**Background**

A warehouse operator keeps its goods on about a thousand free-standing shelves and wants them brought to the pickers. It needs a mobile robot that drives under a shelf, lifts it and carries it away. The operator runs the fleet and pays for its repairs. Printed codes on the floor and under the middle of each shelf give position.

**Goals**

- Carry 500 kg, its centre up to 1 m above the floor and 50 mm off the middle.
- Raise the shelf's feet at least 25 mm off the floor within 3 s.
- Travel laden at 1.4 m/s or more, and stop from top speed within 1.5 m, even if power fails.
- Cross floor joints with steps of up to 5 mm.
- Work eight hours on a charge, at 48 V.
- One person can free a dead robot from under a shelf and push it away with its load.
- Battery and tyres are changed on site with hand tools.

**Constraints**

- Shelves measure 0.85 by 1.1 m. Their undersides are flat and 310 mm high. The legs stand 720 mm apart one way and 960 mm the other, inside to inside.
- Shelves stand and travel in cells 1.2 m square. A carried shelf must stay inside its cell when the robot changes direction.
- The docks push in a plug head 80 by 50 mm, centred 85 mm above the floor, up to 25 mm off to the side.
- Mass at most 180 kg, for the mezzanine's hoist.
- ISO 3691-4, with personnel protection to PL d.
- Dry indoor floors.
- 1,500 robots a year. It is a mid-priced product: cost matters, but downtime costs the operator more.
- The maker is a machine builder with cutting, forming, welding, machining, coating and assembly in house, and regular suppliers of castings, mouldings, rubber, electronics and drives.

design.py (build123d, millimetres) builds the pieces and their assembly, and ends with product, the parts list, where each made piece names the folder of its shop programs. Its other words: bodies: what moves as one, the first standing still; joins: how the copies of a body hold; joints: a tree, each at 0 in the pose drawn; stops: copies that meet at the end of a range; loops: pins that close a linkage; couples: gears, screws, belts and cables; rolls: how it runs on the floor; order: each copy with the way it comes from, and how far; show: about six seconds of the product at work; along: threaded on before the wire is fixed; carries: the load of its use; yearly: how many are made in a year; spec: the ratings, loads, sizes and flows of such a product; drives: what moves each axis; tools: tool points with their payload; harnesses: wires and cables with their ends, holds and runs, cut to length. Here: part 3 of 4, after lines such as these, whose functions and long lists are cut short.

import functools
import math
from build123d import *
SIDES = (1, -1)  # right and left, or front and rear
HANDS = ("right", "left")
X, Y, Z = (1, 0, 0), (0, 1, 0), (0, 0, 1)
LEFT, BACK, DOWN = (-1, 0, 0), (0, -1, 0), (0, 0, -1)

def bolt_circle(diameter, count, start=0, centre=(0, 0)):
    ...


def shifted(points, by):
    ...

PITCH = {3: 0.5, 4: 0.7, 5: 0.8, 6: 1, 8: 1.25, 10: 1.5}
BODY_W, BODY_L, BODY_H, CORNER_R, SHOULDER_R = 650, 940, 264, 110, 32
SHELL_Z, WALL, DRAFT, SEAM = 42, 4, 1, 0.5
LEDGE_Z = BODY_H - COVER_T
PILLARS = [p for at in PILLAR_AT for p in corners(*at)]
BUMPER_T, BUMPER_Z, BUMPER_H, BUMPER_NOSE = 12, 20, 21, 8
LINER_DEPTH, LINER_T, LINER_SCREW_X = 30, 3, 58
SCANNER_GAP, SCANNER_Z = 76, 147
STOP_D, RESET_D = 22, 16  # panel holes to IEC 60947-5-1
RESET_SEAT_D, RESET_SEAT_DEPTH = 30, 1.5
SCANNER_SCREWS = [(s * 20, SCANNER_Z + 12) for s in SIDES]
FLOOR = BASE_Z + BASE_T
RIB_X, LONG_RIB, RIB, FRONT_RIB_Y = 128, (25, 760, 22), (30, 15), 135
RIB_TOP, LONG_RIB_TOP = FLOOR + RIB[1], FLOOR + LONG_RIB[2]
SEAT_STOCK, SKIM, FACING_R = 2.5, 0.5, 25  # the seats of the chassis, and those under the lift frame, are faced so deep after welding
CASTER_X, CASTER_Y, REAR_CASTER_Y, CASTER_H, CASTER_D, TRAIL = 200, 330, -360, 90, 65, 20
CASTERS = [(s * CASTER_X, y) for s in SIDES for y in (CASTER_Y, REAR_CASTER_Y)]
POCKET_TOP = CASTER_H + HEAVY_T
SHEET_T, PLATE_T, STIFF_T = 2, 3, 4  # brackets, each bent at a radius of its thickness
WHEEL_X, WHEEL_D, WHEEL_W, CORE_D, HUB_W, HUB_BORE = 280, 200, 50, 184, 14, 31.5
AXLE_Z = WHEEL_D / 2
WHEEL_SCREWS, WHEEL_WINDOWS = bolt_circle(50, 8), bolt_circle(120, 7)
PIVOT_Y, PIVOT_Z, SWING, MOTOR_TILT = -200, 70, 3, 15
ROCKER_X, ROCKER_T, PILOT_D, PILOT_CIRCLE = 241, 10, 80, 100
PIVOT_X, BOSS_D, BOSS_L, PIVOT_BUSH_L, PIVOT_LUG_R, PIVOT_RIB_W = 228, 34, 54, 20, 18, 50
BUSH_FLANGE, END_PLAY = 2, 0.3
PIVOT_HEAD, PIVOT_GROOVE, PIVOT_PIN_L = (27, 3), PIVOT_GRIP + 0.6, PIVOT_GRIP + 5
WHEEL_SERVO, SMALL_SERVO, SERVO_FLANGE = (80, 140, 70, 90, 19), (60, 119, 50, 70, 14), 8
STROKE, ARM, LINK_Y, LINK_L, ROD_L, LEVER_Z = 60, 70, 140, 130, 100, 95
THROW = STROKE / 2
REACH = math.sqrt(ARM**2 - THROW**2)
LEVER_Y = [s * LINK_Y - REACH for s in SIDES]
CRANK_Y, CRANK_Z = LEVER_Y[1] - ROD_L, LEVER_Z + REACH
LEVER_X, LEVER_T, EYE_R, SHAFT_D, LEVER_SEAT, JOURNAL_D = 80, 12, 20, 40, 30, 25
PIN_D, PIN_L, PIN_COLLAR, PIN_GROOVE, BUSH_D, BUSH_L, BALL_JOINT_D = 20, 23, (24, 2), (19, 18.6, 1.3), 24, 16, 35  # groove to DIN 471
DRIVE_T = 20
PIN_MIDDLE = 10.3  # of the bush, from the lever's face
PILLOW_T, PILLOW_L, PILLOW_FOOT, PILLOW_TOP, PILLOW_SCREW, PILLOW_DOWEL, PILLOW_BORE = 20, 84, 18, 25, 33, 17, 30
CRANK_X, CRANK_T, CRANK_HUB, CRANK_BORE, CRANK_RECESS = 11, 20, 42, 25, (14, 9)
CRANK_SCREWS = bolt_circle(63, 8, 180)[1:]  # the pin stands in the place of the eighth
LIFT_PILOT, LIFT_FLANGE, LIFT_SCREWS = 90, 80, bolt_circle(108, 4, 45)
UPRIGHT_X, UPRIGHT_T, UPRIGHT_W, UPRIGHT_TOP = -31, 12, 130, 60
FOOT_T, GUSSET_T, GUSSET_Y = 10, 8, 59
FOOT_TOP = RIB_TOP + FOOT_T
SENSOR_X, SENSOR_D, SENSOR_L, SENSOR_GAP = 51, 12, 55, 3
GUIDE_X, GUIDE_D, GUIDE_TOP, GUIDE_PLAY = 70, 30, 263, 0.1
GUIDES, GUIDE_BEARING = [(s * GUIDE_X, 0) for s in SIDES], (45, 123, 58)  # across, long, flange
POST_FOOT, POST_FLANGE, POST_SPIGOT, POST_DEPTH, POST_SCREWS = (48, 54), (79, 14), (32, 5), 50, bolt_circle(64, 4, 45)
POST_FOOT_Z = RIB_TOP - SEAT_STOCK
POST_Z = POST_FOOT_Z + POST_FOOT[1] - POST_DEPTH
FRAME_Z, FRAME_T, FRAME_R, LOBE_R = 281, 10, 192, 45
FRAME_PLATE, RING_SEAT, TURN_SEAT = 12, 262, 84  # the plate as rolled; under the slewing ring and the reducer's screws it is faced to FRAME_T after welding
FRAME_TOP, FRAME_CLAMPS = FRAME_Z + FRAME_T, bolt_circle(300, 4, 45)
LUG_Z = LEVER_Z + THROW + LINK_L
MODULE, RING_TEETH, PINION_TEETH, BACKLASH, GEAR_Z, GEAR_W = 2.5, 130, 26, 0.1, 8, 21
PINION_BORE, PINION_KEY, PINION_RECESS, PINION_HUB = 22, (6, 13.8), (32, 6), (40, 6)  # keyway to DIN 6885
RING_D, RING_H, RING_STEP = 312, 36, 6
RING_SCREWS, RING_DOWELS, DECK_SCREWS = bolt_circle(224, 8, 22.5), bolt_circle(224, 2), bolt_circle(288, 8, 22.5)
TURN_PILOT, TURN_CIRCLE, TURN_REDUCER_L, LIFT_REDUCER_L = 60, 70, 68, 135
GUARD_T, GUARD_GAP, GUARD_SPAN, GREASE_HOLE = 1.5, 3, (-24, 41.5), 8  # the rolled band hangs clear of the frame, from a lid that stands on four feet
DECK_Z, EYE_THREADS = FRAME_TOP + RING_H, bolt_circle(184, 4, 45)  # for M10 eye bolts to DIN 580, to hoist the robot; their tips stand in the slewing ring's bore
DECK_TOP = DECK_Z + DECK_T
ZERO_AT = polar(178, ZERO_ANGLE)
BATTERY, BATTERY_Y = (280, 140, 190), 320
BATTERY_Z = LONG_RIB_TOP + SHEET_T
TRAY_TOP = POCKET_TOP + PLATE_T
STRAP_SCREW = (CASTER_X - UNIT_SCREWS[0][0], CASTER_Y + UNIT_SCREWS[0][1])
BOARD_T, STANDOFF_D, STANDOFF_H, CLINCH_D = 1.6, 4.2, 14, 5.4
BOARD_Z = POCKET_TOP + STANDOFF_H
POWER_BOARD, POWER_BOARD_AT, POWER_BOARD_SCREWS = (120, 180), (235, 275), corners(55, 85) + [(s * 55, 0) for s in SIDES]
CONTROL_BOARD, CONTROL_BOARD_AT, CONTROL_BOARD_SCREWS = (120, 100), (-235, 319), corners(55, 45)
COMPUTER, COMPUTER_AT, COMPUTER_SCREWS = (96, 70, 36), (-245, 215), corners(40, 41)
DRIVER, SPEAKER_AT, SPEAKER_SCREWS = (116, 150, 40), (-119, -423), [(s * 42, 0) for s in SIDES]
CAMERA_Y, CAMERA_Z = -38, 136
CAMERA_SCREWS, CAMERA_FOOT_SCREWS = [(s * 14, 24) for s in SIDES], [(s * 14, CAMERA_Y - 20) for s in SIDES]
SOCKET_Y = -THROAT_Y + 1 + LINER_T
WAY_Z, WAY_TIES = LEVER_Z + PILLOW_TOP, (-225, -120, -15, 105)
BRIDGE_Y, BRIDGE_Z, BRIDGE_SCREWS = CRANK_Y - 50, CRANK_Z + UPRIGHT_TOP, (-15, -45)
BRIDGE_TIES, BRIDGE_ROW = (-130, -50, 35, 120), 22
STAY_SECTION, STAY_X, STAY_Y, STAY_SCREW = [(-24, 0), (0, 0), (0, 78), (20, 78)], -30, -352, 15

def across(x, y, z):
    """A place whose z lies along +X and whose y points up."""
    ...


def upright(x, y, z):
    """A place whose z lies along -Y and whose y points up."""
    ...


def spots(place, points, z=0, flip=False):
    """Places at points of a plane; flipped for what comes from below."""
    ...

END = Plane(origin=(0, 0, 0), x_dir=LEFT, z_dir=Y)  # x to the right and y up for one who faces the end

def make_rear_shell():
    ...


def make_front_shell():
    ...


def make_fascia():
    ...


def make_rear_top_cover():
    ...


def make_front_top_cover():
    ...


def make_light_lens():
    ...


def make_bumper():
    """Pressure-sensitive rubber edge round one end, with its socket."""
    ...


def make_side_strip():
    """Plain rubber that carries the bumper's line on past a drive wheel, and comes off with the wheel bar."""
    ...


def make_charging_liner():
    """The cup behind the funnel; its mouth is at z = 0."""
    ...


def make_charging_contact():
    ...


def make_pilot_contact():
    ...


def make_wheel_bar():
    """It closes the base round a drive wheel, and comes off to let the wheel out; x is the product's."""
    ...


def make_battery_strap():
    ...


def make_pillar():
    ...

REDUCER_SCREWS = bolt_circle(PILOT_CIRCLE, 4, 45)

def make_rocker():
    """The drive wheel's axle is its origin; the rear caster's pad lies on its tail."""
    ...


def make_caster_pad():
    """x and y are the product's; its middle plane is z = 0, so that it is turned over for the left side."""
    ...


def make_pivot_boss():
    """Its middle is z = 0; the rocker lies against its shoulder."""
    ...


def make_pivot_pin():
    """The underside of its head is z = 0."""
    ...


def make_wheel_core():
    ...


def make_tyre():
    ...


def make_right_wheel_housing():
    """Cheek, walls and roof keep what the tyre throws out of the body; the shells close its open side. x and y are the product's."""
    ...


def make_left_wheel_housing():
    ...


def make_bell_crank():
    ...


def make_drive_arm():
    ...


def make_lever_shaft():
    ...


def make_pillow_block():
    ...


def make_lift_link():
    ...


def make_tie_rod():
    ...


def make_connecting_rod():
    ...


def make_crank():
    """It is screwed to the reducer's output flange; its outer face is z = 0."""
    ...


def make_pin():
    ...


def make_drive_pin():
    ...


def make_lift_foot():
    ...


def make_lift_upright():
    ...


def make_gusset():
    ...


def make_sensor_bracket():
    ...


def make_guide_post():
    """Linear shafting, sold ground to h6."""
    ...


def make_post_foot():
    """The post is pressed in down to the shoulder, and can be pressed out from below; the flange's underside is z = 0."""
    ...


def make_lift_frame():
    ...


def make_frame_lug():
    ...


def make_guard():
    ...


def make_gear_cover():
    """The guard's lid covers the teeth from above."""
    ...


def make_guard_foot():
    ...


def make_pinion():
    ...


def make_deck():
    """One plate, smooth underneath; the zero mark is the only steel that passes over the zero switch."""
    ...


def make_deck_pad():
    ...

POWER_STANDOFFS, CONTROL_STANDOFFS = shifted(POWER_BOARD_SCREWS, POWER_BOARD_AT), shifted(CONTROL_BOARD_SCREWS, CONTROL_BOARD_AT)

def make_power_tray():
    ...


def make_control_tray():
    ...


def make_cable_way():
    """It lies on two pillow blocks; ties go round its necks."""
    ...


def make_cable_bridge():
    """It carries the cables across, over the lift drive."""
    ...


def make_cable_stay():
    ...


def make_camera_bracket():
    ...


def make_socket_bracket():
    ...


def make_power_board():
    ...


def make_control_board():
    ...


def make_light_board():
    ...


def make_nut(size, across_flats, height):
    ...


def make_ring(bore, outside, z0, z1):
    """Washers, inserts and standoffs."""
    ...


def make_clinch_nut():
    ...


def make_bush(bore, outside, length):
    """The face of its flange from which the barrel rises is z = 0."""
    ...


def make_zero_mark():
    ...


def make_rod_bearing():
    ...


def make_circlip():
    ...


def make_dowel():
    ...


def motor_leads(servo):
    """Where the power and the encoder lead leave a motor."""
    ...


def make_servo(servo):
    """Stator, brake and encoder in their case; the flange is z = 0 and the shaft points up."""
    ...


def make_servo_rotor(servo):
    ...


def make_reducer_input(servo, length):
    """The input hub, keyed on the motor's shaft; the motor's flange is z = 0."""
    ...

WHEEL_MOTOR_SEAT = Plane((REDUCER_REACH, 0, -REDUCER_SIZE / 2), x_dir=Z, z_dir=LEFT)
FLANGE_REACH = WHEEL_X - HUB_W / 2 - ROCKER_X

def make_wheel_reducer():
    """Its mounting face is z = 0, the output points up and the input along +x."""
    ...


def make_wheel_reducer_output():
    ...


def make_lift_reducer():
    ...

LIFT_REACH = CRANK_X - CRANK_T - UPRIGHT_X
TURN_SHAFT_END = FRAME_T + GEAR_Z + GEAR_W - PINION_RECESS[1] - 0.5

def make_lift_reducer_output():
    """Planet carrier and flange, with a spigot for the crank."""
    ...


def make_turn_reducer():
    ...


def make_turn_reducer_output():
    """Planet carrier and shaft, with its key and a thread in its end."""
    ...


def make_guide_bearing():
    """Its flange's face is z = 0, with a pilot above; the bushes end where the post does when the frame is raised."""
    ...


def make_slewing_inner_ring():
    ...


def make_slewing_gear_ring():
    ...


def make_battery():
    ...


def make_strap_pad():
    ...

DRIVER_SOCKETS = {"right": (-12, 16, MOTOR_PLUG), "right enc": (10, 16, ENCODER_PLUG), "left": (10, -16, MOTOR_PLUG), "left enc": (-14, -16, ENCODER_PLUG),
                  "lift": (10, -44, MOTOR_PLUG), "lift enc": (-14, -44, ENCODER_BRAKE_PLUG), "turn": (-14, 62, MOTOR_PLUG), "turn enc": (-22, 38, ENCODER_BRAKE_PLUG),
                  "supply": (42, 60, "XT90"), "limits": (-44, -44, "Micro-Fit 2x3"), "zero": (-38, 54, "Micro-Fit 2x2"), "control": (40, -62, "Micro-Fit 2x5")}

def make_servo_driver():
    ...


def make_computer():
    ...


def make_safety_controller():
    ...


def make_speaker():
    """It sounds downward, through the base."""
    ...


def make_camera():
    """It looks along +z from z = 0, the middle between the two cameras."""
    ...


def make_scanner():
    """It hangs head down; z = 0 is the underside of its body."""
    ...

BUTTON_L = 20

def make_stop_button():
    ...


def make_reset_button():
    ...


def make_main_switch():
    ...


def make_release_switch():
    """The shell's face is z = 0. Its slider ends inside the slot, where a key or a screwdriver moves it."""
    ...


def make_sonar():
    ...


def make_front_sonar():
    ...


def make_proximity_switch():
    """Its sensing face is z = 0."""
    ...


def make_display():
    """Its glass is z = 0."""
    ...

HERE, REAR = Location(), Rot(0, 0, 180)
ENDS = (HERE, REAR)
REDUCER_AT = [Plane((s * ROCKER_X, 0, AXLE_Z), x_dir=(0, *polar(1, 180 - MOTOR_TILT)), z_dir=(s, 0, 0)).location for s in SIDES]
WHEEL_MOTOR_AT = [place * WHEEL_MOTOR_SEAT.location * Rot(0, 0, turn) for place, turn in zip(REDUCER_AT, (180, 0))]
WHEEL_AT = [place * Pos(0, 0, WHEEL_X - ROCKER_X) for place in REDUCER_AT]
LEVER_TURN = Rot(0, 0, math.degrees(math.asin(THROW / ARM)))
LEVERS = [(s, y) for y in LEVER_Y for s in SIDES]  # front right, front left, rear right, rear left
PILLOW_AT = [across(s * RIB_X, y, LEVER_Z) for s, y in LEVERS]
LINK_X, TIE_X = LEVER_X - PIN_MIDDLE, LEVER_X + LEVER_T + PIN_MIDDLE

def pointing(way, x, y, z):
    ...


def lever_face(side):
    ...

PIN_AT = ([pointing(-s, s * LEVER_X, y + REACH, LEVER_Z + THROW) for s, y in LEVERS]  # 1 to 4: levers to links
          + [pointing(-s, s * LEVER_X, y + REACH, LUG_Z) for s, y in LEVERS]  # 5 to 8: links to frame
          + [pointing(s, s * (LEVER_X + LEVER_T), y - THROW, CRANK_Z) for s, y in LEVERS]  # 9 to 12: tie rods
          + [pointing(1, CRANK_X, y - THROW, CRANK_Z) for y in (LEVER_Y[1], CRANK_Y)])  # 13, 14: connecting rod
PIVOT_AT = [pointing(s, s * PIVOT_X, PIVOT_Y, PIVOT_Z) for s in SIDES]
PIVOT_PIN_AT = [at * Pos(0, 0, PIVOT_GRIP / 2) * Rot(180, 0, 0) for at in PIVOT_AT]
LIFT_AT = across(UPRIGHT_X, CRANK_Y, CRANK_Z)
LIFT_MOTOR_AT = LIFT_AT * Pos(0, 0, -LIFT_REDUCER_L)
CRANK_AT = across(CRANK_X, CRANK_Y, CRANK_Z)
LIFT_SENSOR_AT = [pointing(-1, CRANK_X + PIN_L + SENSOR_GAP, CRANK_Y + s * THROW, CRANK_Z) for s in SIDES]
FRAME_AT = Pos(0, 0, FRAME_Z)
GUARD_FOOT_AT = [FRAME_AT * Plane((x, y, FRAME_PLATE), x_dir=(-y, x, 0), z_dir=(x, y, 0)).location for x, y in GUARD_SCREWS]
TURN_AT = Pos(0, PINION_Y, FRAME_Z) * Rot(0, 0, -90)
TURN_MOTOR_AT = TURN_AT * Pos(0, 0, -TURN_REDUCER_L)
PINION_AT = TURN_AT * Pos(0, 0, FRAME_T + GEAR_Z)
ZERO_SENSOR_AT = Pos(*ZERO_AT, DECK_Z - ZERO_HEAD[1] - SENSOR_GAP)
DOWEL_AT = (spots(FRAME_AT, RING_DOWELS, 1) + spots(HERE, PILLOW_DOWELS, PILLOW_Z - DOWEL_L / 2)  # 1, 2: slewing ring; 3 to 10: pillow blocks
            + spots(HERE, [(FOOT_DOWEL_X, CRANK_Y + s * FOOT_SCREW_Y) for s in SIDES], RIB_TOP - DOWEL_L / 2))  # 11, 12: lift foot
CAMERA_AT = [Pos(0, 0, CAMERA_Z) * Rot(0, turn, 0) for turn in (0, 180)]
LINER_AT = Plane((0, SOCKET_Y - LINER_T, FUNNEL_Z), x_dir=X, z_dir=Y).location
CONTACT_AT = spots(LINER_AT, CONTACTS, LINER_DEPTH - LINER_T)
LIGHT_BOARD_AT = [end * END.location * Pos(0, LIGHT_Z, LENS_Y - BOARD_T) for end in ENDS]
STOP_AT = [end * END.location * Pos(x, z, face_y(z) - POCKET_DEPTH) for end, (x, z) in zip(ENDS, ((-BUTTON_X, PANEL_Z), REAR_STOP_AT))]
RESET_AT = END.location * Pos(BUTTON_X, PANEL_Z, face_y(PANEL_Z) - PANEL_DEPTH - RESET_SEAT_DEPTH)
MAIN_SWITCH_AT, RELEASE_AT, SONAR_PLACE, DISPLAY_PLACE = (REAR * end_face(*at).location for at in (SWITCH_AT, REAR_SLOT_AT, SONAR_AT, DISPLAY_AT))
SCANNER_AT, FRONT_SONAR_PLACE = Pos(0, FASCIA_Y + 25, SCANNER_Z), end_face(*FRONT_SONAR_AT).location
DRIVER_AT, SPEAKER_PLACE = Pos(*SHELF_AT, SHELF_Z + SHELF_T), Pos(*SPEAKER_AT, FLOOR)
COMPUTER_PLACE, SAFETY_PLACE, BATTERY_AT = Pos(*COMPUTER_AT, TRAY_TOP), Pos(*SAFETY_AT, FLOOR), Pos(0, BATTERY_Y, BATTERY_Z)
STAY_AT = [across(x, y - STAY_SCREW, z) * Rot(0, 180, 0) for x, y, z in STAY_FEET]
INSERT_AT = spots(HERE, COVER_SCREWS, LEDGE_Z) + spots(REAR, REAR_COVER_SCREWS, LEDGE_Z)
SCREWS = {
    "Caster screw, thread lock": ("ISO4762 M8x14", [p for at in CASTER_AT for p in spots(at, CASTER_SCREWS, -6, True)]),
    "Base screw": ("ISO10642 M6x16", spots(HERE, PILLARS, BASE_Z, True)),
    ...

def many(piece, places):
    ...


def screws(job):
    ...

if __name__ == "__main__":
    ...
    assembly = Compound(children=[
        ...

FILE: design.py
        *many(make_rocker(), [across(x, 0, AXLE_Z) for x in (ROCKER_X, -ROCKER_X - ROCKER_T)]),  # Rocker
        *many(make_caster_pad(), [Pos(0, 0, CASTER_H + ROCKER_T / 2) * Rot(0, turn, 0) for turn in (0, 180)]),  # Caster pad
        *many(make_pivot_boss(), PIVOT_AT),  # Pivot boss
        *many(make_bush(PIN_D, BUSH_D, PIVOT_BUSH_L), [at * Rot(turn, 0, 0) * Pos(0, 0, -BOSS_L / 2) for at in PIVOT_AT for turn in (0, 180)]),  # Pivot bush
        *many(make_pivot_pin(), PIVOT_PIN_AT),  # Pivot pin
        *many(make_wheel_reducer(), REDUCER_AT),  # Wheel reducer
        *many(make_wheel_reducer_output(), REDUCER_AT),  # Wheel reducer output
        *many(make_reducer_input(WHEEL_SERVO, 65), WHEEL_MOTOR_AT),  # Wheel reducer input
        *many(make_servo(WHEEL_SERVO), WHEEL_MOTOR_AT),  # Wheel motor
        *many(make_servo_rotor(WHEEL_SERVO), WHEEL_MOTOR_AT),  # Wheel motor rotor
        *many(make_wheel_core(), WHEEL_AT),  # Wheel core
        *many(make_tyre(), WHEEL_AT),  # Tyre
        Pos(0, 0, FLOOR) * make_right_wheel_housing(),  # Right wheel housing-1
        REAR * Pos(0, 0, FLOOR) * make_left_wheel_housing(),  # Left wheel housing-1
        *many(make_pillow_block(), PILLOW_AT),  # Pillow block
        *many(make_bush(JOURNAL_D, PILLOW_BORE, PILLOW_T), [pointing(s, s * (RIB_X - PILLOW_T / 2), y, LEVER_Z) for s, y in LEVERS]),  # Shaft bush
        *many(make_lever_shaft(), [across(0, y, LEVER_Z) for y in LEVER_Y]),  # Lever shaft
        *many(make_bell_crank(), [across(lever_face(s), y, LEVER_Z) * LEVER_TURN for s, y in LEVERS]),  # Bell crank
        across(CRANK_X - DRIVE_T, LEVER_Y[1], LEVER_Z) * LEVER_TURN * make_drive_arm(),  # Drive arm-1
        *many(make_lift_link(), [across(s * LINK_X, y + REACH, LEVER_Z + THROW) * Rot(0, 0, 90) for s, y in LEVERS]),  # Lift link
        *many(make_tie_rod(), [across(s * TIE_X, LEVER_Y[1] - THROW, CRANK_Z) for s in SIDES]),  # Tie rod
        across(CRANK_X + PIN_MIDDLE, CRANK_Y - THROW, CRANK_Z) * make_connecting_rod(),  # Connecting rod-1
        *many(make_pin(), PIN_AT[:12]),  # Pin
        *many(make_drive_pin(), PIN_AT[12:]),  # Drive pin
        *many(make_bush(PIN_D, BUSH_D, BUSH_L - BUSH_FLANGE), [at * Pos(0, 0, PIN_MIDDLE - LEVER_T / 2) for at in PIN_AT[:12]]),  # Link bush
        *many(make_rod_bearing(), [at * Pos(0, 0, PIN_MIDDLE) for at in PIN_AT[12:]]),  # Rod bearing
        *many(make_circlip(), [at * Pos(0, 0, PIN_GROOVE[1] + 0.05) for at in PIN_AT] + [at * Pos(0, 0, PIVOT_GROOVE + 0.05) for at in PIVOT_PIN_AT]),  # Circlip
        Pos(0, CRANK_Y, RIB_TOP) * make_lift_foot(),  # Lift foot-1
        LIFT_AT * make_lift_upright(),  # Lift upright-1
        *many(make_gusset(), [upright(UPRIGHT_X + UPRIGHT_T, CRANK_Y + s * GUSSET_Y, FOOT_TOP) for s in SIDES]),  # Gusset
        LIFT_AT * make_lift_reducer(),  # Lift reducer-1
        LIFT_AT * make_lift_reducer_output(),  # Lift reducer output-1
        LIFT_MOTOR_AT * make_reducer_input(SMALL_SERVO, 109),  # Lift reducer input-1
        *many(make_servo(SMALL_SERVO), [LIFT_MOTOR_AT, TURN_MOTOR_AT]),  # Servo motor
        *many(make_servo_rotor(SMALL_SERVO), [LIFT_MOTOR_AT, TURN_MOTOR_AT]),  # Servo rotor
        CRANK_AT * make_crank(),  # Crank-1
        upright(SENSOR_X, CRANK_Y, FOOT_TOP) * make_sensor_bracket(),  # Sensor bracket-1
        *many(make_proximity_switch(), [*LIFT_SENSOR_AT, ZERO_SENSOR_AT]),  # Proximity switch
        *many(make_nut(SENSOR_D, 18, 6), [across(x, CRANK_Y + s * THROW, CRANK_Z) for x in (SENSOR_X - 6, SENSOR_X + SHEET_T) for s in SIDES] + [FRAME_AT * Pos(*ZERO_AT, FRAME_PLATE)]),  # Sensor nut
        *many(make_post_foot(), spots(HERE, GUIDES, POST_FOOT_Z)),  # Post foot
        *many(make_guide_post(), spots(HERE, GUIDES, POST_Z)),  # Guide post
        *many(make_guide_bearing(), spots(FRAME_AT, GUIDES, SKIM)),  # Guide bearing
        FRAME_AT * make_lift_frame(),  # Lift frame-1
        *many(make_frame_lug(), [across(lever_face(s), y + REACH, LUG_Z) for s, y in LEVERS]),  # Frame lug
        FRAME_AT * make_guard(),  # Guard-1
        FRAME_AT * Pos(0, 0, GUARD_SPAN[1]) * make_gear_cover(),  # Gear cover-1
        *many(make_guard_foot(), GUARD_FOOT_AT),  # Guard foot
        TURN_AT * make_turn_reducer(),  # Turn reducer-1
        TURN_AT * make_turn_reducer_output(),  # Turn reducer output-1
        TURN_MOTOR_AT * make_reducer_input(SMALL_SERVO, 52),  # Turn reducer input-1
        PINION_AT * make_pinion(),  # Pinion-1
        PINION_AT * Pos(0, 0, GEAR_W - PINION_RECESS[1]) * make_ring(8.4, 30, 0, 3),  # Pinion washer-1
        *many(make_dowel(), DOWEL_AT),  # Dowel
        Pos(0, 0, FRAME_TOP) * make_slewing_inner_ring(),  # Slewing inner ring-1
        Pos(0, 0, FRAME_TOP) * make_slewing_gear_ring(),  # Slewing gear ring-1
        Pos(*ZERO_AT, DECK_Z) * Rot(180, 0, 0) * make_zero_mark(),  # Zero mark-1
        Pos(0, 0, DECK_Z) * make_deck(),  # Deck-1
        Pos(0, 0, DECK_TOP) * make_deck_pad(),  # Deck pad-1
        across(0, CAMERA_Y, RIB_TOP) * make_camera_bracket(),  # Camera bracket-1
        *many(make_camera(), CAMERA_AT),  # Camera
        *many(make_cable_stay(), STAY_AT),  # Cable stay
        *many(make_cable_way(), [Pos(s * RIB_X, 0, WAY_Z) for s in SIDES]),  # Cable way
        Pos(0, BRIDGE_Y, BRIDGE_Z) * make_cable_bridge(),  # Cable bridge-1
        Pos(0, 0, POCKET_TOP) * make_power_tray(),  # Power tray-1
        Pos(0, 0, POCKET_TOP) * make_control_tray(),  # Control tray-1

        *many(make_ring(3, STANDOFF_D, 0, STANDOFF_H), spots(HERE, POWER_STANDOFFS + CONTROL_STANDOFFS, POCKET_TOP)),  # Standoff
        *many(make_clinch_nut(), spots(COMPUTER_PLACE, COMPUTER_SCREWS, -PLATE_T, True)),  # Clinch nut
        Pos(*POWER_BOARD_AT, BOARD_Z) * make_power_board(),  # Power board-1
        Pos(*CONTROL_BOARD_AT, BOARD_Z) * make_control_board(),  # Control board-1
        COMPUTER_PLACE * make_computer(),  # Computer-1
        SAFETY_PLACE * make_safety_controller(),  # Safety controller-1
        DRIVER_AT * make_servo_driver(),  # Servo driver-1
        SPEAKER_PLACE * make_speaker(),  # Speaker-1
        SCANNER_AT * make_scanner(),  # Laser scanner-1
        BATTERY_AT * make_battery(),  # Battery-1
        upright(0, STRAP_SCREW[1], TRAY_TOP) * make_battery_strap(),  # Battery strap-1
        Pos(0, STRAP_SCREW[1], BATTERY_Z + BATTERY[2]) * make_strap_pad(),  # Strap pad-1
        across(0, SOCKET_Y, FLOOR) * make_socket_bracket(),  # Socket bracket-1
        LINER_AT * make_charging_liner(),  # Charging liner-1
        *many(make_charging_contact(), CONTACT_AT[:2]),  # Charging contact
        CONTACT_AT[2] * make_pilot_contact(),  # Pilot contact-1
        *many(make_nut(6, 10, 5.2), [at * Pos(0, 0, z) for z in (LINER_T, LINER_T + 6.2) for at in CONTACT_AT]),  # Contact nut
        *many(make_pillar(), spots(HERE, PILLARS, FLOOR)),  # Pillar
        *many(make_wheel_bar(), [end * Pos(0, 0, FLOOR) for end in ENDS]),  # Wheel bar
        *many(make_side_strip(), [end * Pos(BODY_W / 2, 0, BUMPER_Z) for end in ENDS]),  # Side strip
        *many(make_bumper(), [end * Pos(0, 0, BUMPER_Z) for end in ENDS]),  # Bumper
        HERE * make_front_shell(),  # Front shell-1
        REAR * make_rear_shell(),  # Rear shell-1
        HERE * make_fascia(),  # Fascia-1
        *many(make_light_lens(), ENDS),  # Light lens
        *many(make_light_board(), LIGHT_BOARD_AT),  # Light board
        *many(make_stop_button(), STOP_AT),  # Stop button
        RESET_AT * make_reset_button(),  # Reset button-1
        MAIN_SWITCH_AT * make_main_switch(),  # Main switch-1
        RELEASE_AT * make_release_switch(),  # Brake release switch-1
        SONAR_PLACE * make_sonar(),  # Sonar-1
        FRONT_SONAR_PLACE * make_front_sonar(),  # Front sonar-1
        DISPLAY_PLACE * make_display(),  # Display-1
        *many(make_nut(STOP_D, 27, 4), [at * Pos(0, 0, -7) for at in STOP_AT] + [MAIN_SWITCH_AT * Pos(0, 0, -WALL - 4)]),  # Panel nut
        RESET_AT * Pos(0, 0, RESET_SEAT_DEPTH - WALL - 4) * make_nut(RESET_D, 19, 4),  # Reset nut-1
        SONAR_PLACE * Pos(0, 0, -WALL - 6) * make_nut(SENSOR_D, 18, 6),  # Sensor nut-6
        FRONT_SONAR_PLACE * Pos(0, 0, -WALL - 6) * make_nut(SENSOR_D, 18, 6),  # Sensor nut-7
        *many(make_ring(4, 5, -6, 0), INSERT_AT),  # Insert
        Pos(0, 0, LEDGE_Z) * make_front_top_cover(),  # Front top cover-1
        REAR * Pos(0, 0, LEDGE_Z) * make_rear_top_cover(),  # Rear top cover-1
        *screws("Caster screw, thread lock"),  # Caster screw, thread lock
        *screws("Base screw"),  # Base screw
        *screws("Housing screw, thread lock"),  # Housing screw, thread lock
        *screws("Wheel bar screw"),  # Wheel bar screw
        *screws("Post screw, thread lock"),  # Post screw, thread lock
        *screws("Wheel reducer screw"),  # Wheel reducer screw
        *screws("Wheel screw"),  # Wheel screw
        *screws("Motor screw"),  # Motor screw
        *screws("Pillow screw"),  # Pillow screw
        *screws("Lift foot screw"),  # Lift foot screw
        *screws("Lift reducer screw"),  # Lift reducer screw
        *screws("Crank screw, thread lock"),  # Crank screw, thread lock
        *screws("Guide screw"),  # Guide screw
        *screws("Turn reducer screw"),  # Turn reducer screw
        *screws("Pinion screw, thread lock"),  # Pinion screw, thread lock
        *screws("Ring screw"),  # Ring screw
        *screws("Guard screw"),  # Guard screw
        *screws("Deck screw, thread lock"),  # Deck screw, thread lock
        *screws("Controller screw"),  # Controller screw
        *screws("Camera screw"),  # Camera screw
        *screws("Camera bracket screw"),  # Camera bracket screw
        *screws("Sensor bracket screw"),  # Sensor bracket screw
        *screws("Socket bracket screw"),  # Socket bracket screw
        *screws("Liner screw"),  # Liner screw
        *screws("Way screw"),  # Way screw
        *screws("Bridge screw"),  # Bridge screw
        *screws("Stay screw"),  # Stay screw
        *screws("Tray screw"),  # Tray screw
        *screws("Strap screw"),  # Strap screw
        *screws("Unit screw"),  # Unit screw
        *screws("Computer screw"),  # Computer screw
        *screws("Board screw"),  # Board screw
        *screws("Scanner screw"),  # Scanner screw
        *screws("Light screw"),  # Light screw
        *screws("Display screw"),  # Display screw
        *screws("Switch screw"),  # Switch screw
        *screws("Pillar screw"),  # Pillar screw
        *screws("Fascia screw"),  # Fascia screw
        *screws("Cover screw"),  # Cover screw
    ])


# ---------------------------------------------------------------- the product


def c(piece, first=1, last=None):
    """The names of a piece's copies, first to last."""
    return [f"{piece}-{k}" for k in range(first, (last or first) + 1)]


def each(job):
    return c(job, 1, len(SCREWS[job][1]))


def point(place, x=0, y=0, z=0):
    return [round(v, 4) for v in (place * Pos(x, y, z)).position]


def way(place, direction=Z):
    return [round(v, 6) for v in (place * Pos(*direction)).position - place.position]


def tapped(size, points, z0, z1, plane=Plane.XY, pitch=None, male=False):
    return [{"male": male, "d": size, "pitch": pitch or PITCH[size], "from": point(plane.location, x, y, z0), "to": point(plane.location, x, y, z1)} for x, y in points]


def fine_thread(size, z0, z1, male=True):
    return tapped(size, [(0, 0)], z0, z1, pitch=1, male=male)


def motor_threads(servo, plane):
    return tapped(5, bolt_circle(servo[3], 4, 45), 0, 11, plane)


def bought(name, finish, grams, material="steel", threads=None, **more):
    return {"bought": name, "finish": finish, "material": material, "grams": grams, **({"threads": threads} if threads else {}), **more}


S235, S355, DC01, SHEET_ALU, BAR_ALU = "mild steel S235", "structural steel S355", "steel DC01", "aluminium 5052-H32", "aluminium 6061-T6"
PAINT, BLACK, ZINC, ORANGE = "#3a3c40 paint", "#1b1b1d paint", "zinc steel", "#ee6f1f plastic"
MADE = {
    "Base plate": (S355, BLACK), "Long rib": (S355, BLACK), "Cross rib": (S355, BLACK), "Drive rib": (S355, BLACK), "Pivot rib": (S355, BLACK), "Stop rib": (S355, BLACK), "Centre plate": (S355, BLACK),
    "Caster bracket": (S235, BLACK), "Bumper rail": (S235, BLACK), "Bulkhead": (S235, BLACK), "Battery tray": (DC01, BLACK), "Battery strap": (DC01, ZINC),
    "Pivot lug": (S355, BLACK), "Unit bracket": (S235, BLACK), "Wheel bar": (S235, BLACK), "Buffer": ("rubber NBR", "black rubber"), "Pivot pin": ("alloy steel 42CrMo4", "steel"),
    "Rocker": (S355, ZINC), "Caster pad": (S355, ZINC), "Pivot boss": (S355, ZINC), "Wheel core": ("cast iron", PAINT), "Tyre": ("TPU", "#d9962b plastic"),
    "Right wheel housing": (SHEET_ALU, "aluminium"), "Left wheel housing": (SHEET_ALU, "aluminium"),
    "Pillow block": (S235, ZINC), "Lever shaft": (S355, ZINC), "Bell crank": (S355, ZINC), "Drive arm": (S355, ZINC), "Lift link": (S355, ZINC), "Tie rod": (S355, ZINC),
    "Connecting rod": (S355, ZINC), "Pin": ("alloy steel 42CrMo4", "steel"), "Drive pin": ("alloy steel 42CrMo4", "steel"), "Crank": ("steel C45", "blackened steel"),
    "Lift foot": (S235, ZINC), "Lift upright": (S235, ZINC), "Gusset": (S235, ZINC), "Sensor bracket": (DC01, ZINC), "Guide post": ("hardened shaft steel", "steel"),
    "Lift frame": (S355, ZINC), "Frame lug": (S355, ZINC), "Guard": (DC01, BLACK), "Gear cover": (DC01, BLACK), "Guard foot": (DC01, BLACK), "Pinion": ("case-hardening steel 16MnCr5", "steel"),
    "Post foot": ("steel C45", "blackened steel"), "Deck": (BAR_ALU, BLACK), "Deck pad": ("rubber NBR", "black rubber"),
    "Camera bracket": (DC01, ZINC), "Cable stay": (DC01, ZINC), "Cable way": (DC01, ZINC), "Cable bridge": (SHEET_ALU, "aluminium"), "Socket bracket": (S235, ZINC),
    "Power tray": (SHEET_ALU, "aluminium"), "Control tray": (SHEET_ALU, "aluminium"), "Power board": ("FR4", "green"), "Control board": ("FR4", "green"), "Light board": ("FR4", "white"),
    "Charging liner": ("PA6-GF30 V0", "#b8440f plastic"), "Charging contact": ("brass C360", "silver"), "Pilot contact": ("brass C360", "silver"), "Pillar": (BAR_ALU, "aluminium"),
    "Front shell": ("PC-ABS", ORANGE), "Rear shell": ("PC-ABS", ORANGE), "Fascia": ("PC-ABS", "#222225 plastic"), "Light lens": ("acrylic", "#1fe06a plastic"),
    "Front top cover": (SHEET_ALU, BLACK), "Rear top cover": (SHEET_ALU, BLACK),
}
CASTER = "twin-wheel swivel castor, 65 mm polyurethane wheels on ball bearings, 300 kg"
WHEEL_REDUCER = "right-angle planetary reducer 20:1, size 90, flange output on two taper roller bearings with lip seal, 100 N m"
WHEEL_MOTOR = "servo motor 48 V 500 W 3000 rpm 1.6 N m, 80 flange, with encoder, a second HTL encoder for safe speed, and 24 V 2 N m brake for emergency stops of 1 kJ"  # a laden stop puts 0.41 kJ into each
LIFT_REDUCER = "planetary reducer 250:1, size 115, flange output on a crossed roller bearing, 260 N m"  # the bearing takes 450 N m of tilt; the rod gives 260
TURN_REDUCER = "planetary reducer 40:1, size 80, keyed shaft on two taper roller bearings, 110 N m, 3.2 kN radial"
SERVO_MOTOR = "servo motor 48 V 400 W 3000 rpm 1.27 N m, 60 flange, with encoder and 24 V 1.5 N m brake"
SLEWING_RING = "sealed four-point slewing bearing 200 x 330 x 36, hardened outer gear module 2.5, 130 teeth"
BOUGHT = {
    "Caster plate": bought(CASTER, ZINC, 450), "Caster fork": bought(CASTER, ZINC, 350), "Caster wheel": bought(CASTER, "#d9962b plastic", 300, "polyurethane"),
    "Guide bearing": bought("piloted flange plain guide bearing 30 x 45 x 123, two graphite-plugged bronze bushes", "steel", 950),
    "Wheel reducer": bought(WHEEL_REDUCER, "aluminium", 2500, "aluminium", tapped(8, REDUCER_SCREWS, 0, -15) + motor_threads(WHEEL_SERVO, WHEEL_MOTOR_SEAT)),
    "Wheel reducer output": bought(WHEEL_REDUCER, "steel", 1500, threads=tapped(6, WHEEL_SCREWS, FLANGE_REACH, FLANGE_REACH - 14)),
    "Wheel reducer input": bought(WHEEL_REDUCER, "steel", 120),
    "Wheel motor": bought(WHEEL_MOTOR, "black paint", 2200, "aluminium"), "Wheel motor rotor": bought(WHEEL_MOTOR, "steel", 600),
    "Lift reducer": bought(LIFT_REDUCER, "#5b7c9c paint", 4800, threads=tapped(8, LIFT_SCREWS, 0, -16) + motor_threads(SMALL_SERVO, Plane.XY.offset(-LIFT_REDUCER_L))),
    "Lift reducer output": bought(LIFT_REDUCER, "steel", 1600, threads=tapped(8, CRANK_SCREWS, LIFT_REACH, LIFT_REACH - 16)),
    "Lift reducer input": bought(LIFT_REDUCER, "steel", 110),
    "Turn reducer": bought(TURN_REDUCER, "#5b7c9c paint", 1600, threads=tapped(6, bolt_circle(TURN_CIRCLE, 4, 45), 0, -12) + motor_threads(SMALL_SERVO, Plane.XY.offset(-TURN_REDUCER_L))),
    "Turn reducer output": bought(TURN_REDUCER, "steel", 480, threads=tapped(8, [(0, 0)], TURN_SHAFT_END, TURN_SHAFT_END - 18)),
    "Turn reducer input": bought(TURN_REDUCER, "steel", 80),
    "Servo motor": bought(SERVO_MOTOR, "black paint", 1300, "aluminium"), "Servo rotor": bought(SERVO_MOTOR, "steel", 320),
    "Slewing inner ring": bought(SLEWING_RING, "steel", 4300), "Slewing gear ring": bought(SLEWING_RING, "steel", 6200, threads=tapped(8, DECK_SCREWS, RING_H, RING_H - 16)),
    "Shaft bush": bought("flanged sintered bronze bush 25 x 30 x 22", "bronze", 36, "bronze"), "Link bush": bought("flanged sintered bronze bush 20 x 24 x 16", "bronze", 17, "bronze"),
    "Pivot bush": bought("flanged sintered bronze bush 20 x 24 x 22", "bronze", 23, "bronze"),
    "Rod bearing": bought("spherical plain bearing GE20 20 x 35 x 16", "steel", 65), "Circlip": bought("circlip DIN 471 20 x 1.2", "blackened steel", 2, "spring steel", flexible=True),
    "Pinion washer": bought("shaft end washer 8.4 x 30 x 3", ZINC, 15),
    "Zero mark": bought("extra-low head steel screw M10 x 8, head 16 x 1.5, with thread lock", ZINC, 7, threads=tapped(10, [(0, 0)], 0, -8, male=True)),
    "Proximity switch": bought("inductive proximity switch M12 x 1, 4 mm range, 24 V PNP, with lead", "nickel", 30, "brass", fine_thread(SENSOR_D, 0, -44)),
    "Camera": bought("code camera with ring light, Ethernet with PoE, 3 W", "#2a2a2e paint", 190, "aluminium", tapped(3, CAMERA_SCREWS, CAMERA_Y, CAMERA_Y + 7, END)),
    "Laser scanner": bought("laser scanner 24 V 3 W, 5 m, six fields picked by four safe inputs, two self-tested field outputs (OSSD), Ethernet", "#303036 plastic", 130, "PC", tapped(3, shifted(SCANNER_SCREWS, (0, -SCANNER_Z)), -25, -18, END)),
    "Computer": bought("navigation computer 24 V 12 W, three Ethernet ports with PoE, CAN, Wi-Fi aerial", "aluminium", 320, "aluminium"),
    "Servo driver": bought("four-axis servo driver 48 V, 15 A a channel (45 A peak), CAN, safe torque off, brake outputs with a 24 V supply input of their own", "#8d939b paint", 950, "aluminium"),
    "Safety controller": bought("safety controller 24 V 3 W, PL d: inputs for stop buttons, two 8k2 edges, an OSSD pair, reset, mirror contacts, four switches and two HTL encoders; "
                                "two safe outputs 2 A and four that pick a field; CAN", "#e6c619 paint", 260, "aluminium"),
    "Speaker": bought("boxed speaker 8 ohm 2 W", "black plastic", 70, "ABS"),
    "Battery": bought("LiFePO4 battery pack 48 V 27 Ah, steel case, with BMS protection (54 A, 81 A for 10 s), fuse, thermistor and charge gauge on CAN", "#27508f paint", 12500),
    "Strap pad": bought("self-adhesive EPDM foam tape 20 x 4, squeezed to 3", "black rubber", 3, "foam"),
    "Bumper": bought("safety edge, EPDM, normally open with 8k2 end resistor", "black rubber", 280, "rubber EPDM"),
    "Side strip": bought("self-adhesive EPDM fender profile 21 x 7", "black rubber", 40, "rubber EPDM"),
    "Stop button": bought("emergency stop button 22 mm, latching, two NC contacts 24 V 3 A", "#d01f26 plastic", 35, "PA6", fine_thread(STOP_D, 0, -14)),
    "Reset button": bought("reset push button 16 mm, NO 24 V", "#b01c26 plastic", 10, "PA6", fine_thread(RESET_D, 0, -14)),
    "Main switch": bought("latching main switch 22 mm, flush, 60 V 3 A", "#e8a48c plastic", 25, "PA6", fine_thread(STOP_D, 0, -14)),
    "Brake release switch": bought("two-pole changeover slide switch with mounting ears, 30 V 3 A", "black plastic", 8, "PA6"),
    "Sonar": bought("ultrasonic sensor M12 x 1, 24 V", "black plastic", 12, "PBT", fine_thread(SENSOR_D, 0, -14)),
    "Front sonar": bought("ultrasonic sensor with square bezel, M12 x 1, 24 V", "#c9581a plastic", 14, "PBT", fine_thread(SENSOR_D, 0, -14)),
    "Display": bought("4.3 inch touch display 5 V 1 W, serial", "#a9d8f7 plastic", 110, "glass"),
    "Panel nut": bought("panel nut M22 x 1", "black plastic", 2, "PA6", fine_thread(STOP_D, 0, 4, False)),
    "Reset nut": bought("panel nut M16 x 1", "black plastic", 1, "PA6", fine_thread(RESET_D, 0, 4, False)),
    "Sensor nut": {"bought": "ISO4035 M12x1"}, "Contact nut": {"bought": "ISO4032 M6", "material": "brass", "finish": "brass"},
    "Dowel": bought("slotted spring pin ISO 8752 6 x 16", "blackened steel", 2, "spring steel"),
    "Standoff": {"bought": f"STANDOFF M3x{STANDOFF_H}"}, "Clinch nut": {"bought": "CLINCH M4"}, "Insert": {"bought": "INSERT M4x6"},
    **{job: {"bought": size, **({"finish": "blackened steel"} if job.split()[0] in ("Cover", "Fascia", "Guard", "Deck") else {})} for job, (size, places) in SCREWS.items()},
}

bodies, joints, loops, couples, stops = {"chassis": ["Base plate-1"]}, [], [], [], []


def joint(name, on, moves, copies, at, axis, kind="hinge", **more):
    bodies[moves] = copies
    joints.append({"name": name, "type": kind, "on": on, "moves": moves, "at": list(at), "axis": list(axis), **more})


for k, hand in enumerate(HANDS, 1):
    carrier, x = f"{hand} rocker", SIDES[k - 1] * WHEEL_X
    joint(carrier, "chassis", carrier, [f"{p}-{k}" for p in ("Rocker", "Caster pad", "Pivot boss", "Wheel reducer", "Wheel motor")] + c("Pivot bush", 2 * k - 1, 2 * k) + c("Caster plate", 2 * k)
          + c("Caster screw, thread lock", 8 * k - 3, 8 * k) + c("Wheel reducer screw", 4 * k - 3, 4 * k) + c("Motor screw", 4 * k - 3, 4 * k), point(PIVOT_AT[k - 1]), X, range=[-SWING, SWING], holds_by="load")
    joint(f"{hand} wheel", carrier, f"{hand} wheel", [f"{p}-{k}" for p in ("Wheel core", "Tyre", "Wheel reducer output")] + c("Wheel screw", 8 * k - 7, 8 * k), (x, 0, AXLE_Z), LEFT)
    joint(f"{hand} wheel rotor", carrier, f"{hand} wheel rotor", [f"Wheel motor rotor-{k}", f"Wheel reducer input-{k}"], point(WHEEL_MOTOR_AT[k - 1]), way(WHEEL_MOTOR_AT[k - 1]))
    couples.append({"follows": f"{hand} wheel rotor", "drive": f"{hand} wheel", "ratio": 20 * SIDES[k - 1], "between": [f"Wheel reducer input-{k}", f"Wheel reducer output-{k}"], "unit": True})
    stops += [{"joint": carrier, "at": at, "between": [f"Rocker-{k}", f"Buffer-{buffer}"]} for at, buffer in ((-SWING, 2 * k - 1), (SWING, 2 * k))]
for k, (x, y) in enumerate(CASTERS, 1):
    joint(f"caster swivel {k}", "chassis" if y > 0 else f"{HANDS[x < 0]} rocker", f"caster fork {k}", c("Caster fork", k), (x, y, CASTER_H - 15), Z)
    joint(f"caster wheel {k}", f"caster fork {k}", f"caster wheel {k}", c("Caster wheel", k), (x, y - TRAIL, CASTER_D / 2), LEFT)


def pins(*numbers):
    return [f"{piece}-{k}" for k in numbers for piece in ("Pin", "Circlip")]


def pivot(number):
    return point(PIN_AT[number - 1], z=PIN_MIDDLE)


# Half a turn of the crank takes the deck from its upper to its lower dead centre.
joint("lift", "chassis", "crank", ["Crank-1", "Lift reducer output-1", "Drive pin-2", "Circlip-14"] + each("Crank screw, thread lock"), point(LIFT_AT), X, range=[0, 180])
joint("lift rotor", "chassis", "lift rotor", ["Servo rotor-1", "Lift reducer input-1"], point(LIFT_MOTOR_AT), X)
joint("connecting rod", "crank", "connecting rod", c("Connecting rod") + c("Rod bearing", 1, 2), pivot(14), X)
joint("front lever", "chassis", "front lever", c("Lever shaft") + c("Bell crank", 1, 2) + pins(1, 2, 9, 10), (0, LEVER_Y[0], LEVER_Z), X)
joint("rear lever", "chassis", "rear lever", c("Lever shaft", 2) + c("Bell crank", 3, 4) + ["Drive arm-1", "Drive pin-1", "Circlip-13"] + pins(3, 4, 11, 12), (0, LEVER_Y[1], LEVER_Z), X)
joint("lift stroke", "chassis", "lift frame", ["Lift frame-1", "Guard-1", "Gear cover-1", "Slewing inner ring-1", "Turn reducer-1", "Servo motor-2", "Proximity switch-3", "Sensor nut-5"] + c("Frame lug", 1, 4) + c("Guard foot", 1, 4)
      + c("Guide bearing", 1, 2) + c("Dowel", 1, 2) + pins(5, 6, 7, 8) + c("Motor screw", 13, 16) + each("Guide screw") + each("Turn reducer screw") + each("Ring screw") + each("Guard screw"),
      (GUIDE_X, 0, FRAME_Z - 60), Z, "slide", range=[-STROKE, 0])
loops.append({"between": ["connecting rod", "rear lever"], "at": pivot(13), "axis": X})
for k, hand in enumerate(HANDS, 1):
    joint(f"{hand} tie rod", "rear lever", f"{hand} tie rod", [f"Tie rod-{k}", f"Link bush-{8 + k}", f"Link bush-{10 + k}"], pivot(10 + k), X)
    loops.append({"between": [f"{hand} tie rod", "front lever"], "at": pivot(8 + k), "axis": X})
for k in range(1, 5):
    joint(f"lift link {k}", "front lever" if k < 3 else "rear lever", f"lift link {k}", [f"Lift link-{k}", f"Link bush-{k}", f"Link bush-{4 + k}"], pivot(k), X)
    loops.append({"between": [f"lift link {k}", "lift frame"], "at": pivot(4 + k), "axis": X})
joint("turntable", "lift frame", "deck", ["Deck-1", "Zero mark-1", "Deck pad-1", "Slewing gear ring-1"] + each("Deck screw, thread lock"), (0, 0, FRAME_TOP + RING_H / 2), Z)
joint("pinion", "lift frame", "pinion", ["Pinion-1", "Turn reducer output-1", "Pinion washer-1", "Pinion screw, thread lock-1"], point(TURN_AT), Z)
joint("turntable rotor", "lift frame", "turntable rotor", ["Servo rotor-2", "Turn reducer input-1"], point(TURN_MOTOR_AT), Z)
couples += [{"follows": "lift rotor", "drive": "lift", "ratio": 250, "between": ["Lift reducer input-1", "Lift reducer output-1"], "unit": True},
            {"follows": "pinion", "drive": "turntable", "ratio": -RING_TEETH / PINION_TEETH, "between": ["Pinion-1", "Slewing gear ring-1"]},
            {"follows": "turntable rotor", "drive": "pinion", "ratio": 40, "between": ["Turn reducer input-1", "Turn reducer output-1"], "unit": True}]


def join(kind, copies, to):
    """Each copy to one piece, or to the piece at its place in a list."""
    return [[copy, to if isinstance(to, str) else to[k % len(to)], kind] for k, copy in enumerate(copies)]


RIBS = c("Cross rib", 1, 2) + c("Drive rib", 1, 2) + c("Pivot rib", 1, 2) + c("Stop rib", 1, 4) + c("Centre plate")
joins = (  # all welds are MAG fillets, stitched on the long seams
    join("weld", c("Long rib", 1, 2) + RIBS + c("Caster bracket", 1, 2) + c("Unit bracket") + c("Bumper rail", 1, 2) + c("Bulkhead"), "Base plate-1")
    + [weld for k in (1, 2) for weld in join("weld", c("Cross rib", 1, 2) + c("Drive rib", 1, 2) + c("Centre plate") + c("Pivot rib", k) + c("Stop rib", 2 * k - 1, 2 * k), f"Long rib-{k}")]
    + join("weld", c("Long rib", 1, 2), "Battery tray-1") + join("weld", c("Caster pad", 1, 2) + c("Pivot boss", 1, 2), c("Rocker", 1, 2))
    + join("weld", c("Pivot lug", 1, 4), sorted(2 * c("Pivot rib", 1, 2))) + join("press", c("Pivot bush", 1, 4), sorted(2 * c("Pivot boss", 1, 2)))
    + join("press", c("Guide post", 1, 2), c("Post foot", 1, 2)) + join("press", c("Dowel", 3, 10), sorted(2 * c("Long rib", 1, 2))) + join("press", c("Dowel", 11, 12), c("Drive rib", 1, 2))
    + join("weld", c("Bell crank", 1, 2), "Lever shaft-1") + join("weld", c("Bell crank", 3, 4) + c("Drive arm"), "Lever shaft-2")
    + join("weld", c("Lift upright") + c("Gusset", 1, 2), "Lift foot-1") + join("weld", c("Gusset", 1, 2), "Lift upright-1")
    + join("weld", c("Frame lug", 1, 4), "Lift frame-1") + join("weld", c("Guard") + c("Guard foot", 1, 4), "Gear cover-1")
    + join("press", c("Pin", 1, 12), c("Bell crank", 1, 4) + c("Frame lug", 1, 4)) + join("press", c("Drive pin", 1, 2), ["Drive arm-1", "Crank-1"])
    + join("press", c("Link bush", 1, 8), c("Lift link", 1, 4)) + join("press", c("Link bush", 9, 12), c("Tie rod", 1, 2)) + join("press", c("Rod bearing", 1, 2), "Connecting rod-1")
    + join("press", c("Shaft bush", 1, 4), c("Pillow block", 1, 4)) + join("press", c("Dowel", 1, 2), "Lift frame-1")
    + join("press", c("Standoff", 1, 6), "Power tray-1") + join("press", c("Standoff", 7, 10) + c("Clinch nut", 1, 4), "Control tray-1")  # clinched
    + join("press", c("Insert", 1, 6), "Front shell-1") + join("press", c("Insert", 7, 14), "Rear shell-1")  # knurled and melted in
    + join("overmould", c("Tyre", 1, 2), c("Wheel core", 1, 2)) + join("glue", c("Deck pad"), "Deck-1") + join("glue", c("Strap pad"), "Battery strap-1")
    + join("glue", c("Buffer", 1, 4), c("Stop rib", 1, 4))
    + join("glue", c("Bumper", 1, 2), c("Bumper rail", 1, 2)) + join("glue", c("Side strip", 1, 2), c("Wheel bar", 1, 2)))


def put(copies, source=Z, travel=320):
    return {"put": [copies] if isinstance(copies, str) else copies, "from": list(source), "travel": travel}


def lead_in(copies, *path):
    return {"put": [copies] if isinstance(copies, str) else copies, "path": [list(move) for move in path]}


def drive_in(job, first=1, last=None):
    """Screws of one job that point the same way."""
    size, places = SCREWS[job]
    return put(c(job, first, last or len(places)), way(places[first - 1]), float(size.split("x")[1]) + 2)


def group(name, *steps):
    return {"group": name, "steps": [step if isinstance(step, dict) else {"put": [step] if isinstance(step, str) else step} for step in steps]}


def gearmotor(name, reducer, motor, place, number):
    return group(name, reducer, put(motor, way(place, DOWN), 40), drive_in("Motor screw", 4 * number - 3, 4 * number))


def on_pins(piece, numbers, travel=16):
    return [put(f"{piece}-{k}", way(PIN_AT[k - 1]), travel) for k in numbers]


def wheel_drive(k):
    """The rocker is lowered ahead of its place, and slid back between its lugs."""
    hand, out, inward = HANDS[k - 1], (SIDES[k - 1], 0, 0), (-SIDES[k - 1], 0, 0)
    return [gearmotor(f"{hand} gearmotor", [f"Wheel reducer{part}-{k}" for part in ("", " output", " input")], [f"Wheel motor-{k}", f"Wheel motor rotor-{k}"], WHEEL_MOTOR_AT[k - 1], k),
            group(f"{hand} drive", f"Rocker-{k}", put(f"Pivot boss-{k}", inward, 20), put(f"Caster pad-{k}", Z, 20), put(f"Pivot bush-{2 * k - 1}", inward, 25), put(f"Pivot bush-{2 * k}", out, 25),
                  put(f"@{hand} gearmotor", inward, 60), drive_in("Wheel reducer screw", 4 * k - 3, 4 * k)),
            lead_in(f"@{hand} drive", (0, 114, 0), (0, 0, 320)), put(f"Pivot pin-{k}", out, 90), put(f"Circlip-{14 + k}", inward, 8)]


def wheel(k):
    hand, out = HANDS[k - 1], (SIDES[k - 1], 0, 0)
    return [group(f"{hand} wheel", f"Wheel core-{k}", put(f"Tyre-{k}", out, 60)),  # the tyre is moulded on
            put(f"@{hand} wheel", out, 80), drive_in("Wheel screw", 8 * k - 7, 8 * k), group(f"{hand} bar", f"Wheel bar-{k}", put(f"Side strip-{k}", out, 20)), put(f"@{hand} bar", out, 50)]


def lever_shaft(k, name):
    """Two grippers take it by its pillow blocks, and set these on their dowels."""
    return [group(f"{name} shaft", f"@{name} lever", put(f"@pillow {2 * k - 1}", X, 30), put(f"@pillow {2 * k}", LEFT, 30)), put(f"@{name} shaft")]


def light_bar(k):
    inward = way(ENDS[k - 1], BACK)
    return [put(f"Light lens-{k}", inward, 70), put(f"Light board-{k}", inward, 70), drive_in("Light screw", 2 * k - 1, 2 * k)]


def panel_mount(unit, nut, place):
    return [put(unit, way(place), 45), put(nut, way(place, DOWN), 25)]


order = [
    {"put": ["Base plate-1"]}, put(c("Long rib", 1, 2)), put(RIBS), put(c("Pivot lug", 1, 4)), put(c("Bumper rail", 1, 2)), put(c("Caster bracket", 1, 2) + c("Unit bracket")), put("Bulkhead-1"), put("Battery tray-1"),
    # Welded groups are machined and coated before anything is pressed or screwed into them; that has no step
    put(c("Dowel", 3, 12)), put(c("Buffer", 1, 4)), *wheel_drive(1), *wheel_drive(2), put(["Right wheel housing-1", "Left wheel housing-1"]), drive_in("Housing screw, thread lock"),
    *[put([f"Caster {part}-{k}" for part in ("plate", "fork", "wheel")], DOWN, 100) for k in range(1, 5)], drive_in("Caster screw, thread lock"),
    put(c("Pillar", 1, 8)), drive_in("Base screw"),
    *[step for k in (1, 2) for step in (group(f"post {k}", f"Post foot-{k}", put(f"Guide post-{k}", Z, POST_DEPTH + 5)), put(f"@post {k}"))], drive_in("Post screw, thread lock"),
    put("Safety controller-1"), drive_in("Controller screw"),
    group("cameras", "Camera bracket-1", put(c("Camera", 1, 2), Y, 30), drive_in("Camera screw")), put("@cameras"), drive_in("Camera bracket screw"),
    group("lift bracket", "Lift foot-1", put("Lift upright-1"), put(c("Gusset", 1, 2))), put("@lift bracket"), drive_in("Lift foot screw"),
    gearmotor("lift gearmotor", ["Lift reducer-1", "Lift reducer output-1", "Lift reducer input-1"], ["Servo motor-1", "Servo rotor-1"], LIFT_MOTOR_AT, 3),
    lead_in("@lift gearmotor", (-34, 0, 0), (0, 0, 220)), lead_in(each("Lift reducer screw"), (48, 0, 0), (0, 0, 220)),
    group("crank", "Crank-1", put("Drive pin-2", X, DRIVE_T + 1)), put("@crank", X, 42), lead_in(each("Crank screw, thread lock"), (60, 0, 0), (0, 0, 220)),
    put("Speaker-1"), put("Servo driver-1"), drive_in("Unit screw"),
    group("front lever", "Lever shaft-1", put("Bell crank-1", X, 70), put("Bell crank-2", LEFT, 70), *on_pins("Pin", (1, 2, 9, 10))),
    group("rear lever", "Lever shaft-2", put("Drive arm-1", X, 150), put("Bell crank-3", X, 70), put("Bell crank-4", LEFT, 70), put("Drive pin-1", X, DRIVE_T + 1), *on_pins("Pin", (3, 4, 11, 12))),
    *[group(f"link {k}", f"Lift link-{k}", put([f"Link bush-{k}", f"Link bush-{k + 4}"], way(PIN_AT[k - 1], DOWN), 20)) for k in range(1, 5)],
    *[group(f"tie rod {k}", f"Tie rod-{k}", put([f"Link bush-{k + 8}", f"Link bush-{k + 10}"], way(PIN_AT[k + 7], DOWN), 20)) for k in (1, 2)],
    *[group(f"pillow {k}", f"Pillow block-{k}", put(f"Shaft bush-{k}", (-s, 0, 0), 25)) for k, (s, y) in enumerate(LEVERS, 1)],
    *lever_shaft(1, "front"), *lever_shaft(2, "rear"), put(each("Pillow screw")),
    *[lead_in(f"@tie rod {k}", (s * 23, 0, 0), (0, 0, 200)) for k, s in enumerate(SIDES, 1)], *on_pins("Circlip", range(9, 13), 8),
    *[lead_in(f"Cable way-{k}", (s * 3, 0, 0), (0, 0, 200)) for k, s in enumerate(SIDES, 1)], put(each("Way screw")),
    gearmotor("turn gearmotor", ["Turn reducer-1", "Turn reducer output-1", "Turn reducer input-1"], ["Servo motor-2", "Servo rotor-2"], TURN_MOTOR_AT, 4),
    group("lift", "Lift frame-1", put(c("Frame lug", 1, 4), DOWN, 30), *on_pins("Pin", (5, 6, 7, 8)), put(c("Dowel", 1, 2), Z, 20),
          put("Proximity switch-3", DOWN, 60), put("Sensor nut-5", Z, 40), put(c("Guide bearing", 1, 2), DOWN, 60), drive_in("Guide screw"),
          put("@turn gearmotor", DOWN, 60), drive_in("Turn reducer screw"), put("Pinion-1", Z, 40), put("Pinion washer-1", Z, 20), drive_in("Pinion screw, thread lock")),
    put(c("Cable stay", 1, 3)), drive_in("Stay screw"),
    # One arm holds the frame on its posts while the other slides the links onto their pins from the inside. The rear links come in through the frame's window.
    put("@lift"), *[lead_in(f"@link {k}", (-s * 21, 0, 0), (0, 110, 0), (0, 0, 220)) for k, s in enumerate(SIDES, 1)],
    *[lead_in(f"@link {k}", (-s * LINK_X, 0, 0), (0, 75, 0), (0, 0, 220)) for k, s in enumerate(SIDES, 3)], *on_pins("Circlip", range(1, 9), 8),
    group("power tray", "Power tray-1", put(c("Standoff", 1, 6), DOWN, 20)), group("control tray", "Control tray-1", put(c("Standoff", 7, 10) + c("Clinch nut", 1, 4), DOWN, 20)),
    put("@power tray"), put("@control tray"), drive_in("Tray screw"), put(["Power board-1", "Control board-1"]), drive_in("Board screw"),
    put("Computer-1"), drive_in("Computer screw"), put("Socket bracket-1"), drive_in("Socket bracket screw"),
    # The loom's three ring terminals are led out through the bracket's window, and bolted to the contacts outside the chassis.
    group("contacts", "Charging liner-1", put(c("Charging contact", 1, 2) + c("Pilot contact"), BACK, 60), put(c("Contact nut", 1, 3), Y, 20), put(c("Contact nut", 4, 6), Y, 20)),
    put("@contacts", BACK, 80), drive_in("Liner screw"),
    group("connecting rod", "Connecting rod-1", put(c("Rod bearing", 1, 2), X, 20)), lead_in("@connecting rod", (22, 0, 0), (0, 0, 150)), *on_pins("Circlip", (13, 14), 6),
    put("Sensor bracket-1"), drive_in("Sensor bracket screw"), put(c("Sensor nut", 1, 2)), put(c("Proximity switch", 1, 2), X, 40), put(c("Sensor nut", 3, 4), X, 45),
    put("Cable bridge-1"), drive_in("Bridge screw"), put(["Slewing inner ring-1", "Slewing gear ring-1"]), drive_in("Ring screw"),
    group("guard", "Gear cover-1", put(c("Guard foot", 1, 4), DOWN, 20), put("Guard-1", DOWN, 40)), put("@guard"), put(each("Guard screw"), Z, 45),
    put("Bumper-1", Y, 360), put("Bumper-2", BACK, 360), *wheel(1), *wheel(2), drive_in("Wheel bar screw"),
    group("front shell", "Front shell-1", put(c("Insert", 1, 6), Z, 20), *panel_mount("Front sonar-1", "Sensor nut-7", FRONT_SONAR_PLACE)),
    group("rear shell", "Rear shell-1", put(c("Insert", 7, 14), Z, 20), *light_bar(2), *panel_mount("Stop button-2", "Panel nut-2", STOP_AT[1]),
          *panel_mount("Main switch-1", "Panel nut-3", MAIN_SWITCH_AT), *panel_mount("Sonar-1", "Sensor nut-6", SONAR_PLACE), put("Display-1", way(DISPLAY_PLACE, DOWN), 40), drive_in("Display screw"),
          put("Brake release switch-1", way(RELEASE_AT, DOWN), 40), drive_in("Switch screw")),
    group("fascia", "Fascia-1", *light_bar(1), *panel_mount("Stop button-1", "Panel nut-1", STOP_AT[0]), *panel_mount("Reset button-1", "Reset nut-1", RESET_AT)),
    put("@front shell"), put("@rear shell"), drive_in("Pillar screw"), put("Laser scanner-1", Y, 80), drive_in("Scanner screw"), put("@fascia", Y, 100), drive_in("Fascia screw"),
    put("Rear top cover-1"), drive_in("Cover screw", 7, 14), group("deck", "Deck-1", put("Zero mark-1", DOWN, 12), put("Deck pad-1", Z, 20)), put("@deck"), drive_in("Deck screw, thread lock"),
    put("Battery-1"), group("strap", "Battery strap-1", put("Strap pad-1", Y, 30)), put("@strap"), drive_in("Strap screw"),
    lead_in("Front top cover-1", (0, 0, 2.5), (0, 260, 0), (0, 0, 120)), drive_in("Cover screw", 1, 6),
]


# ---------------------------------------------------------------- wiring


def end(copy, by, place, at, out=Z, row=X, **more):
    return {"on": copy, "by": by, "at": point(place, *at), "out": way(place, out), "row": way(place, row), **more}


def header(piece, reference, copy=1, **more):
    return {"board": f"{piece} board-{copy}", "ref": reference, **more}


def driver_plug(name):
    x, y, plug = DRIVER_SOCKETS[name]
    return end("Servo driver-1", plug, DRIVER_AT, (x, y, DRIVER[2] + 2), keyed="a printed sleeve")


def button_plug(copy, place, plug):
    return end(copy, plug, place, (0, 0, -BUTTON_L), DOWN)


def tie(copy, at, along):
    return {"tie": copy, "at": list(at), "along": list(along)}


def way_ties(k, height):
    return {f"w{i}": tie(f"Cable way-{k}", (SIDES[k - 1] * RIB_X, y, WAY_Z + SHEET_T + height), Y) for i, y in enumerate(WAY_TIES, 1)}


def bridge_ties(row, height):
    return {f"b{i}": tie("Cable bridge-1", (x, BRIDGE_Y + row * BRIDGE_ROW, BRIDGE_Z + STIFF_T + height), X) for i, x in enumerate(BRIDGE_TIES, 1)}


def stay_tie(k, height):
    return tie(f"Cable stay-{k}", point(STAY_AT[k - 1], 11, STAY_SECTION[-1][1] + SHEET_T + height), Y)

MOTORS = {"right": ("Wheel motor-1", WHEEL_MOTOR_AT[0], WHEEL_SERVO, 12), "left": ("Wheel motor-2", WHEEL_MOTOR_AT[1], WHEEL_SERVO, 12),
          "lift": ("Servo motor-1", LIFT_MOTOR_AT, SMALL_SERVO, 10), "turn": ("Servo motor-2", TURN_MOTOR_AT, SMALL_SERVO, 10)}  # with their rated amps


def motor_ends(*names):
    ends = {}
    for name in names:
        copy, place, servo, amps = MOTORS[name]
        for lead, at in zip((name, f"{name} enc"), motor_leads(servo)):
            ends.update({f"{lead} lead": end(copy, "lead", place, at, DOWN if servo is WHEEL_SERVO else Y), lead: driver_plug(lead)})
    return ends


def motor_wires(*names):
    size = lambda name: 14 if MOTORS[name][2] is WHEEL_SERVO else 16
    return [[f"{name.upper()}_{phase}", f"{name}.{pin}", f"{name} lead.{pin}", f"AWG{size(name)} silicone {colour}", MOTORS[name][3]]
            for name in names for pin, (phase, colour) in enumerate(zip("UVW", ("red", "white", "black")), 1)]


COLOURS = ("brown", "white", "green", "yellow", "grey", "pink")


def cable(kind, diameter, start, finish, nets, amps=0.1, first=1):
    return {"kind": kind, "d": diameter, "from": start, "to": finish, "cores": [[net, str(first + k), str(1 + k), COLOURS[k], amps] for k, net in enumerate(nets)]}


def robot_cable(start, finish, nets, amps, first=1):
    pairs = len(nets) // 2
    return cable(f"{pairs}x2x0.14 screened twisted pair robot cable", {2: 4.4, 3: 4.8}[pairs], start, finish, nets, amps, first)
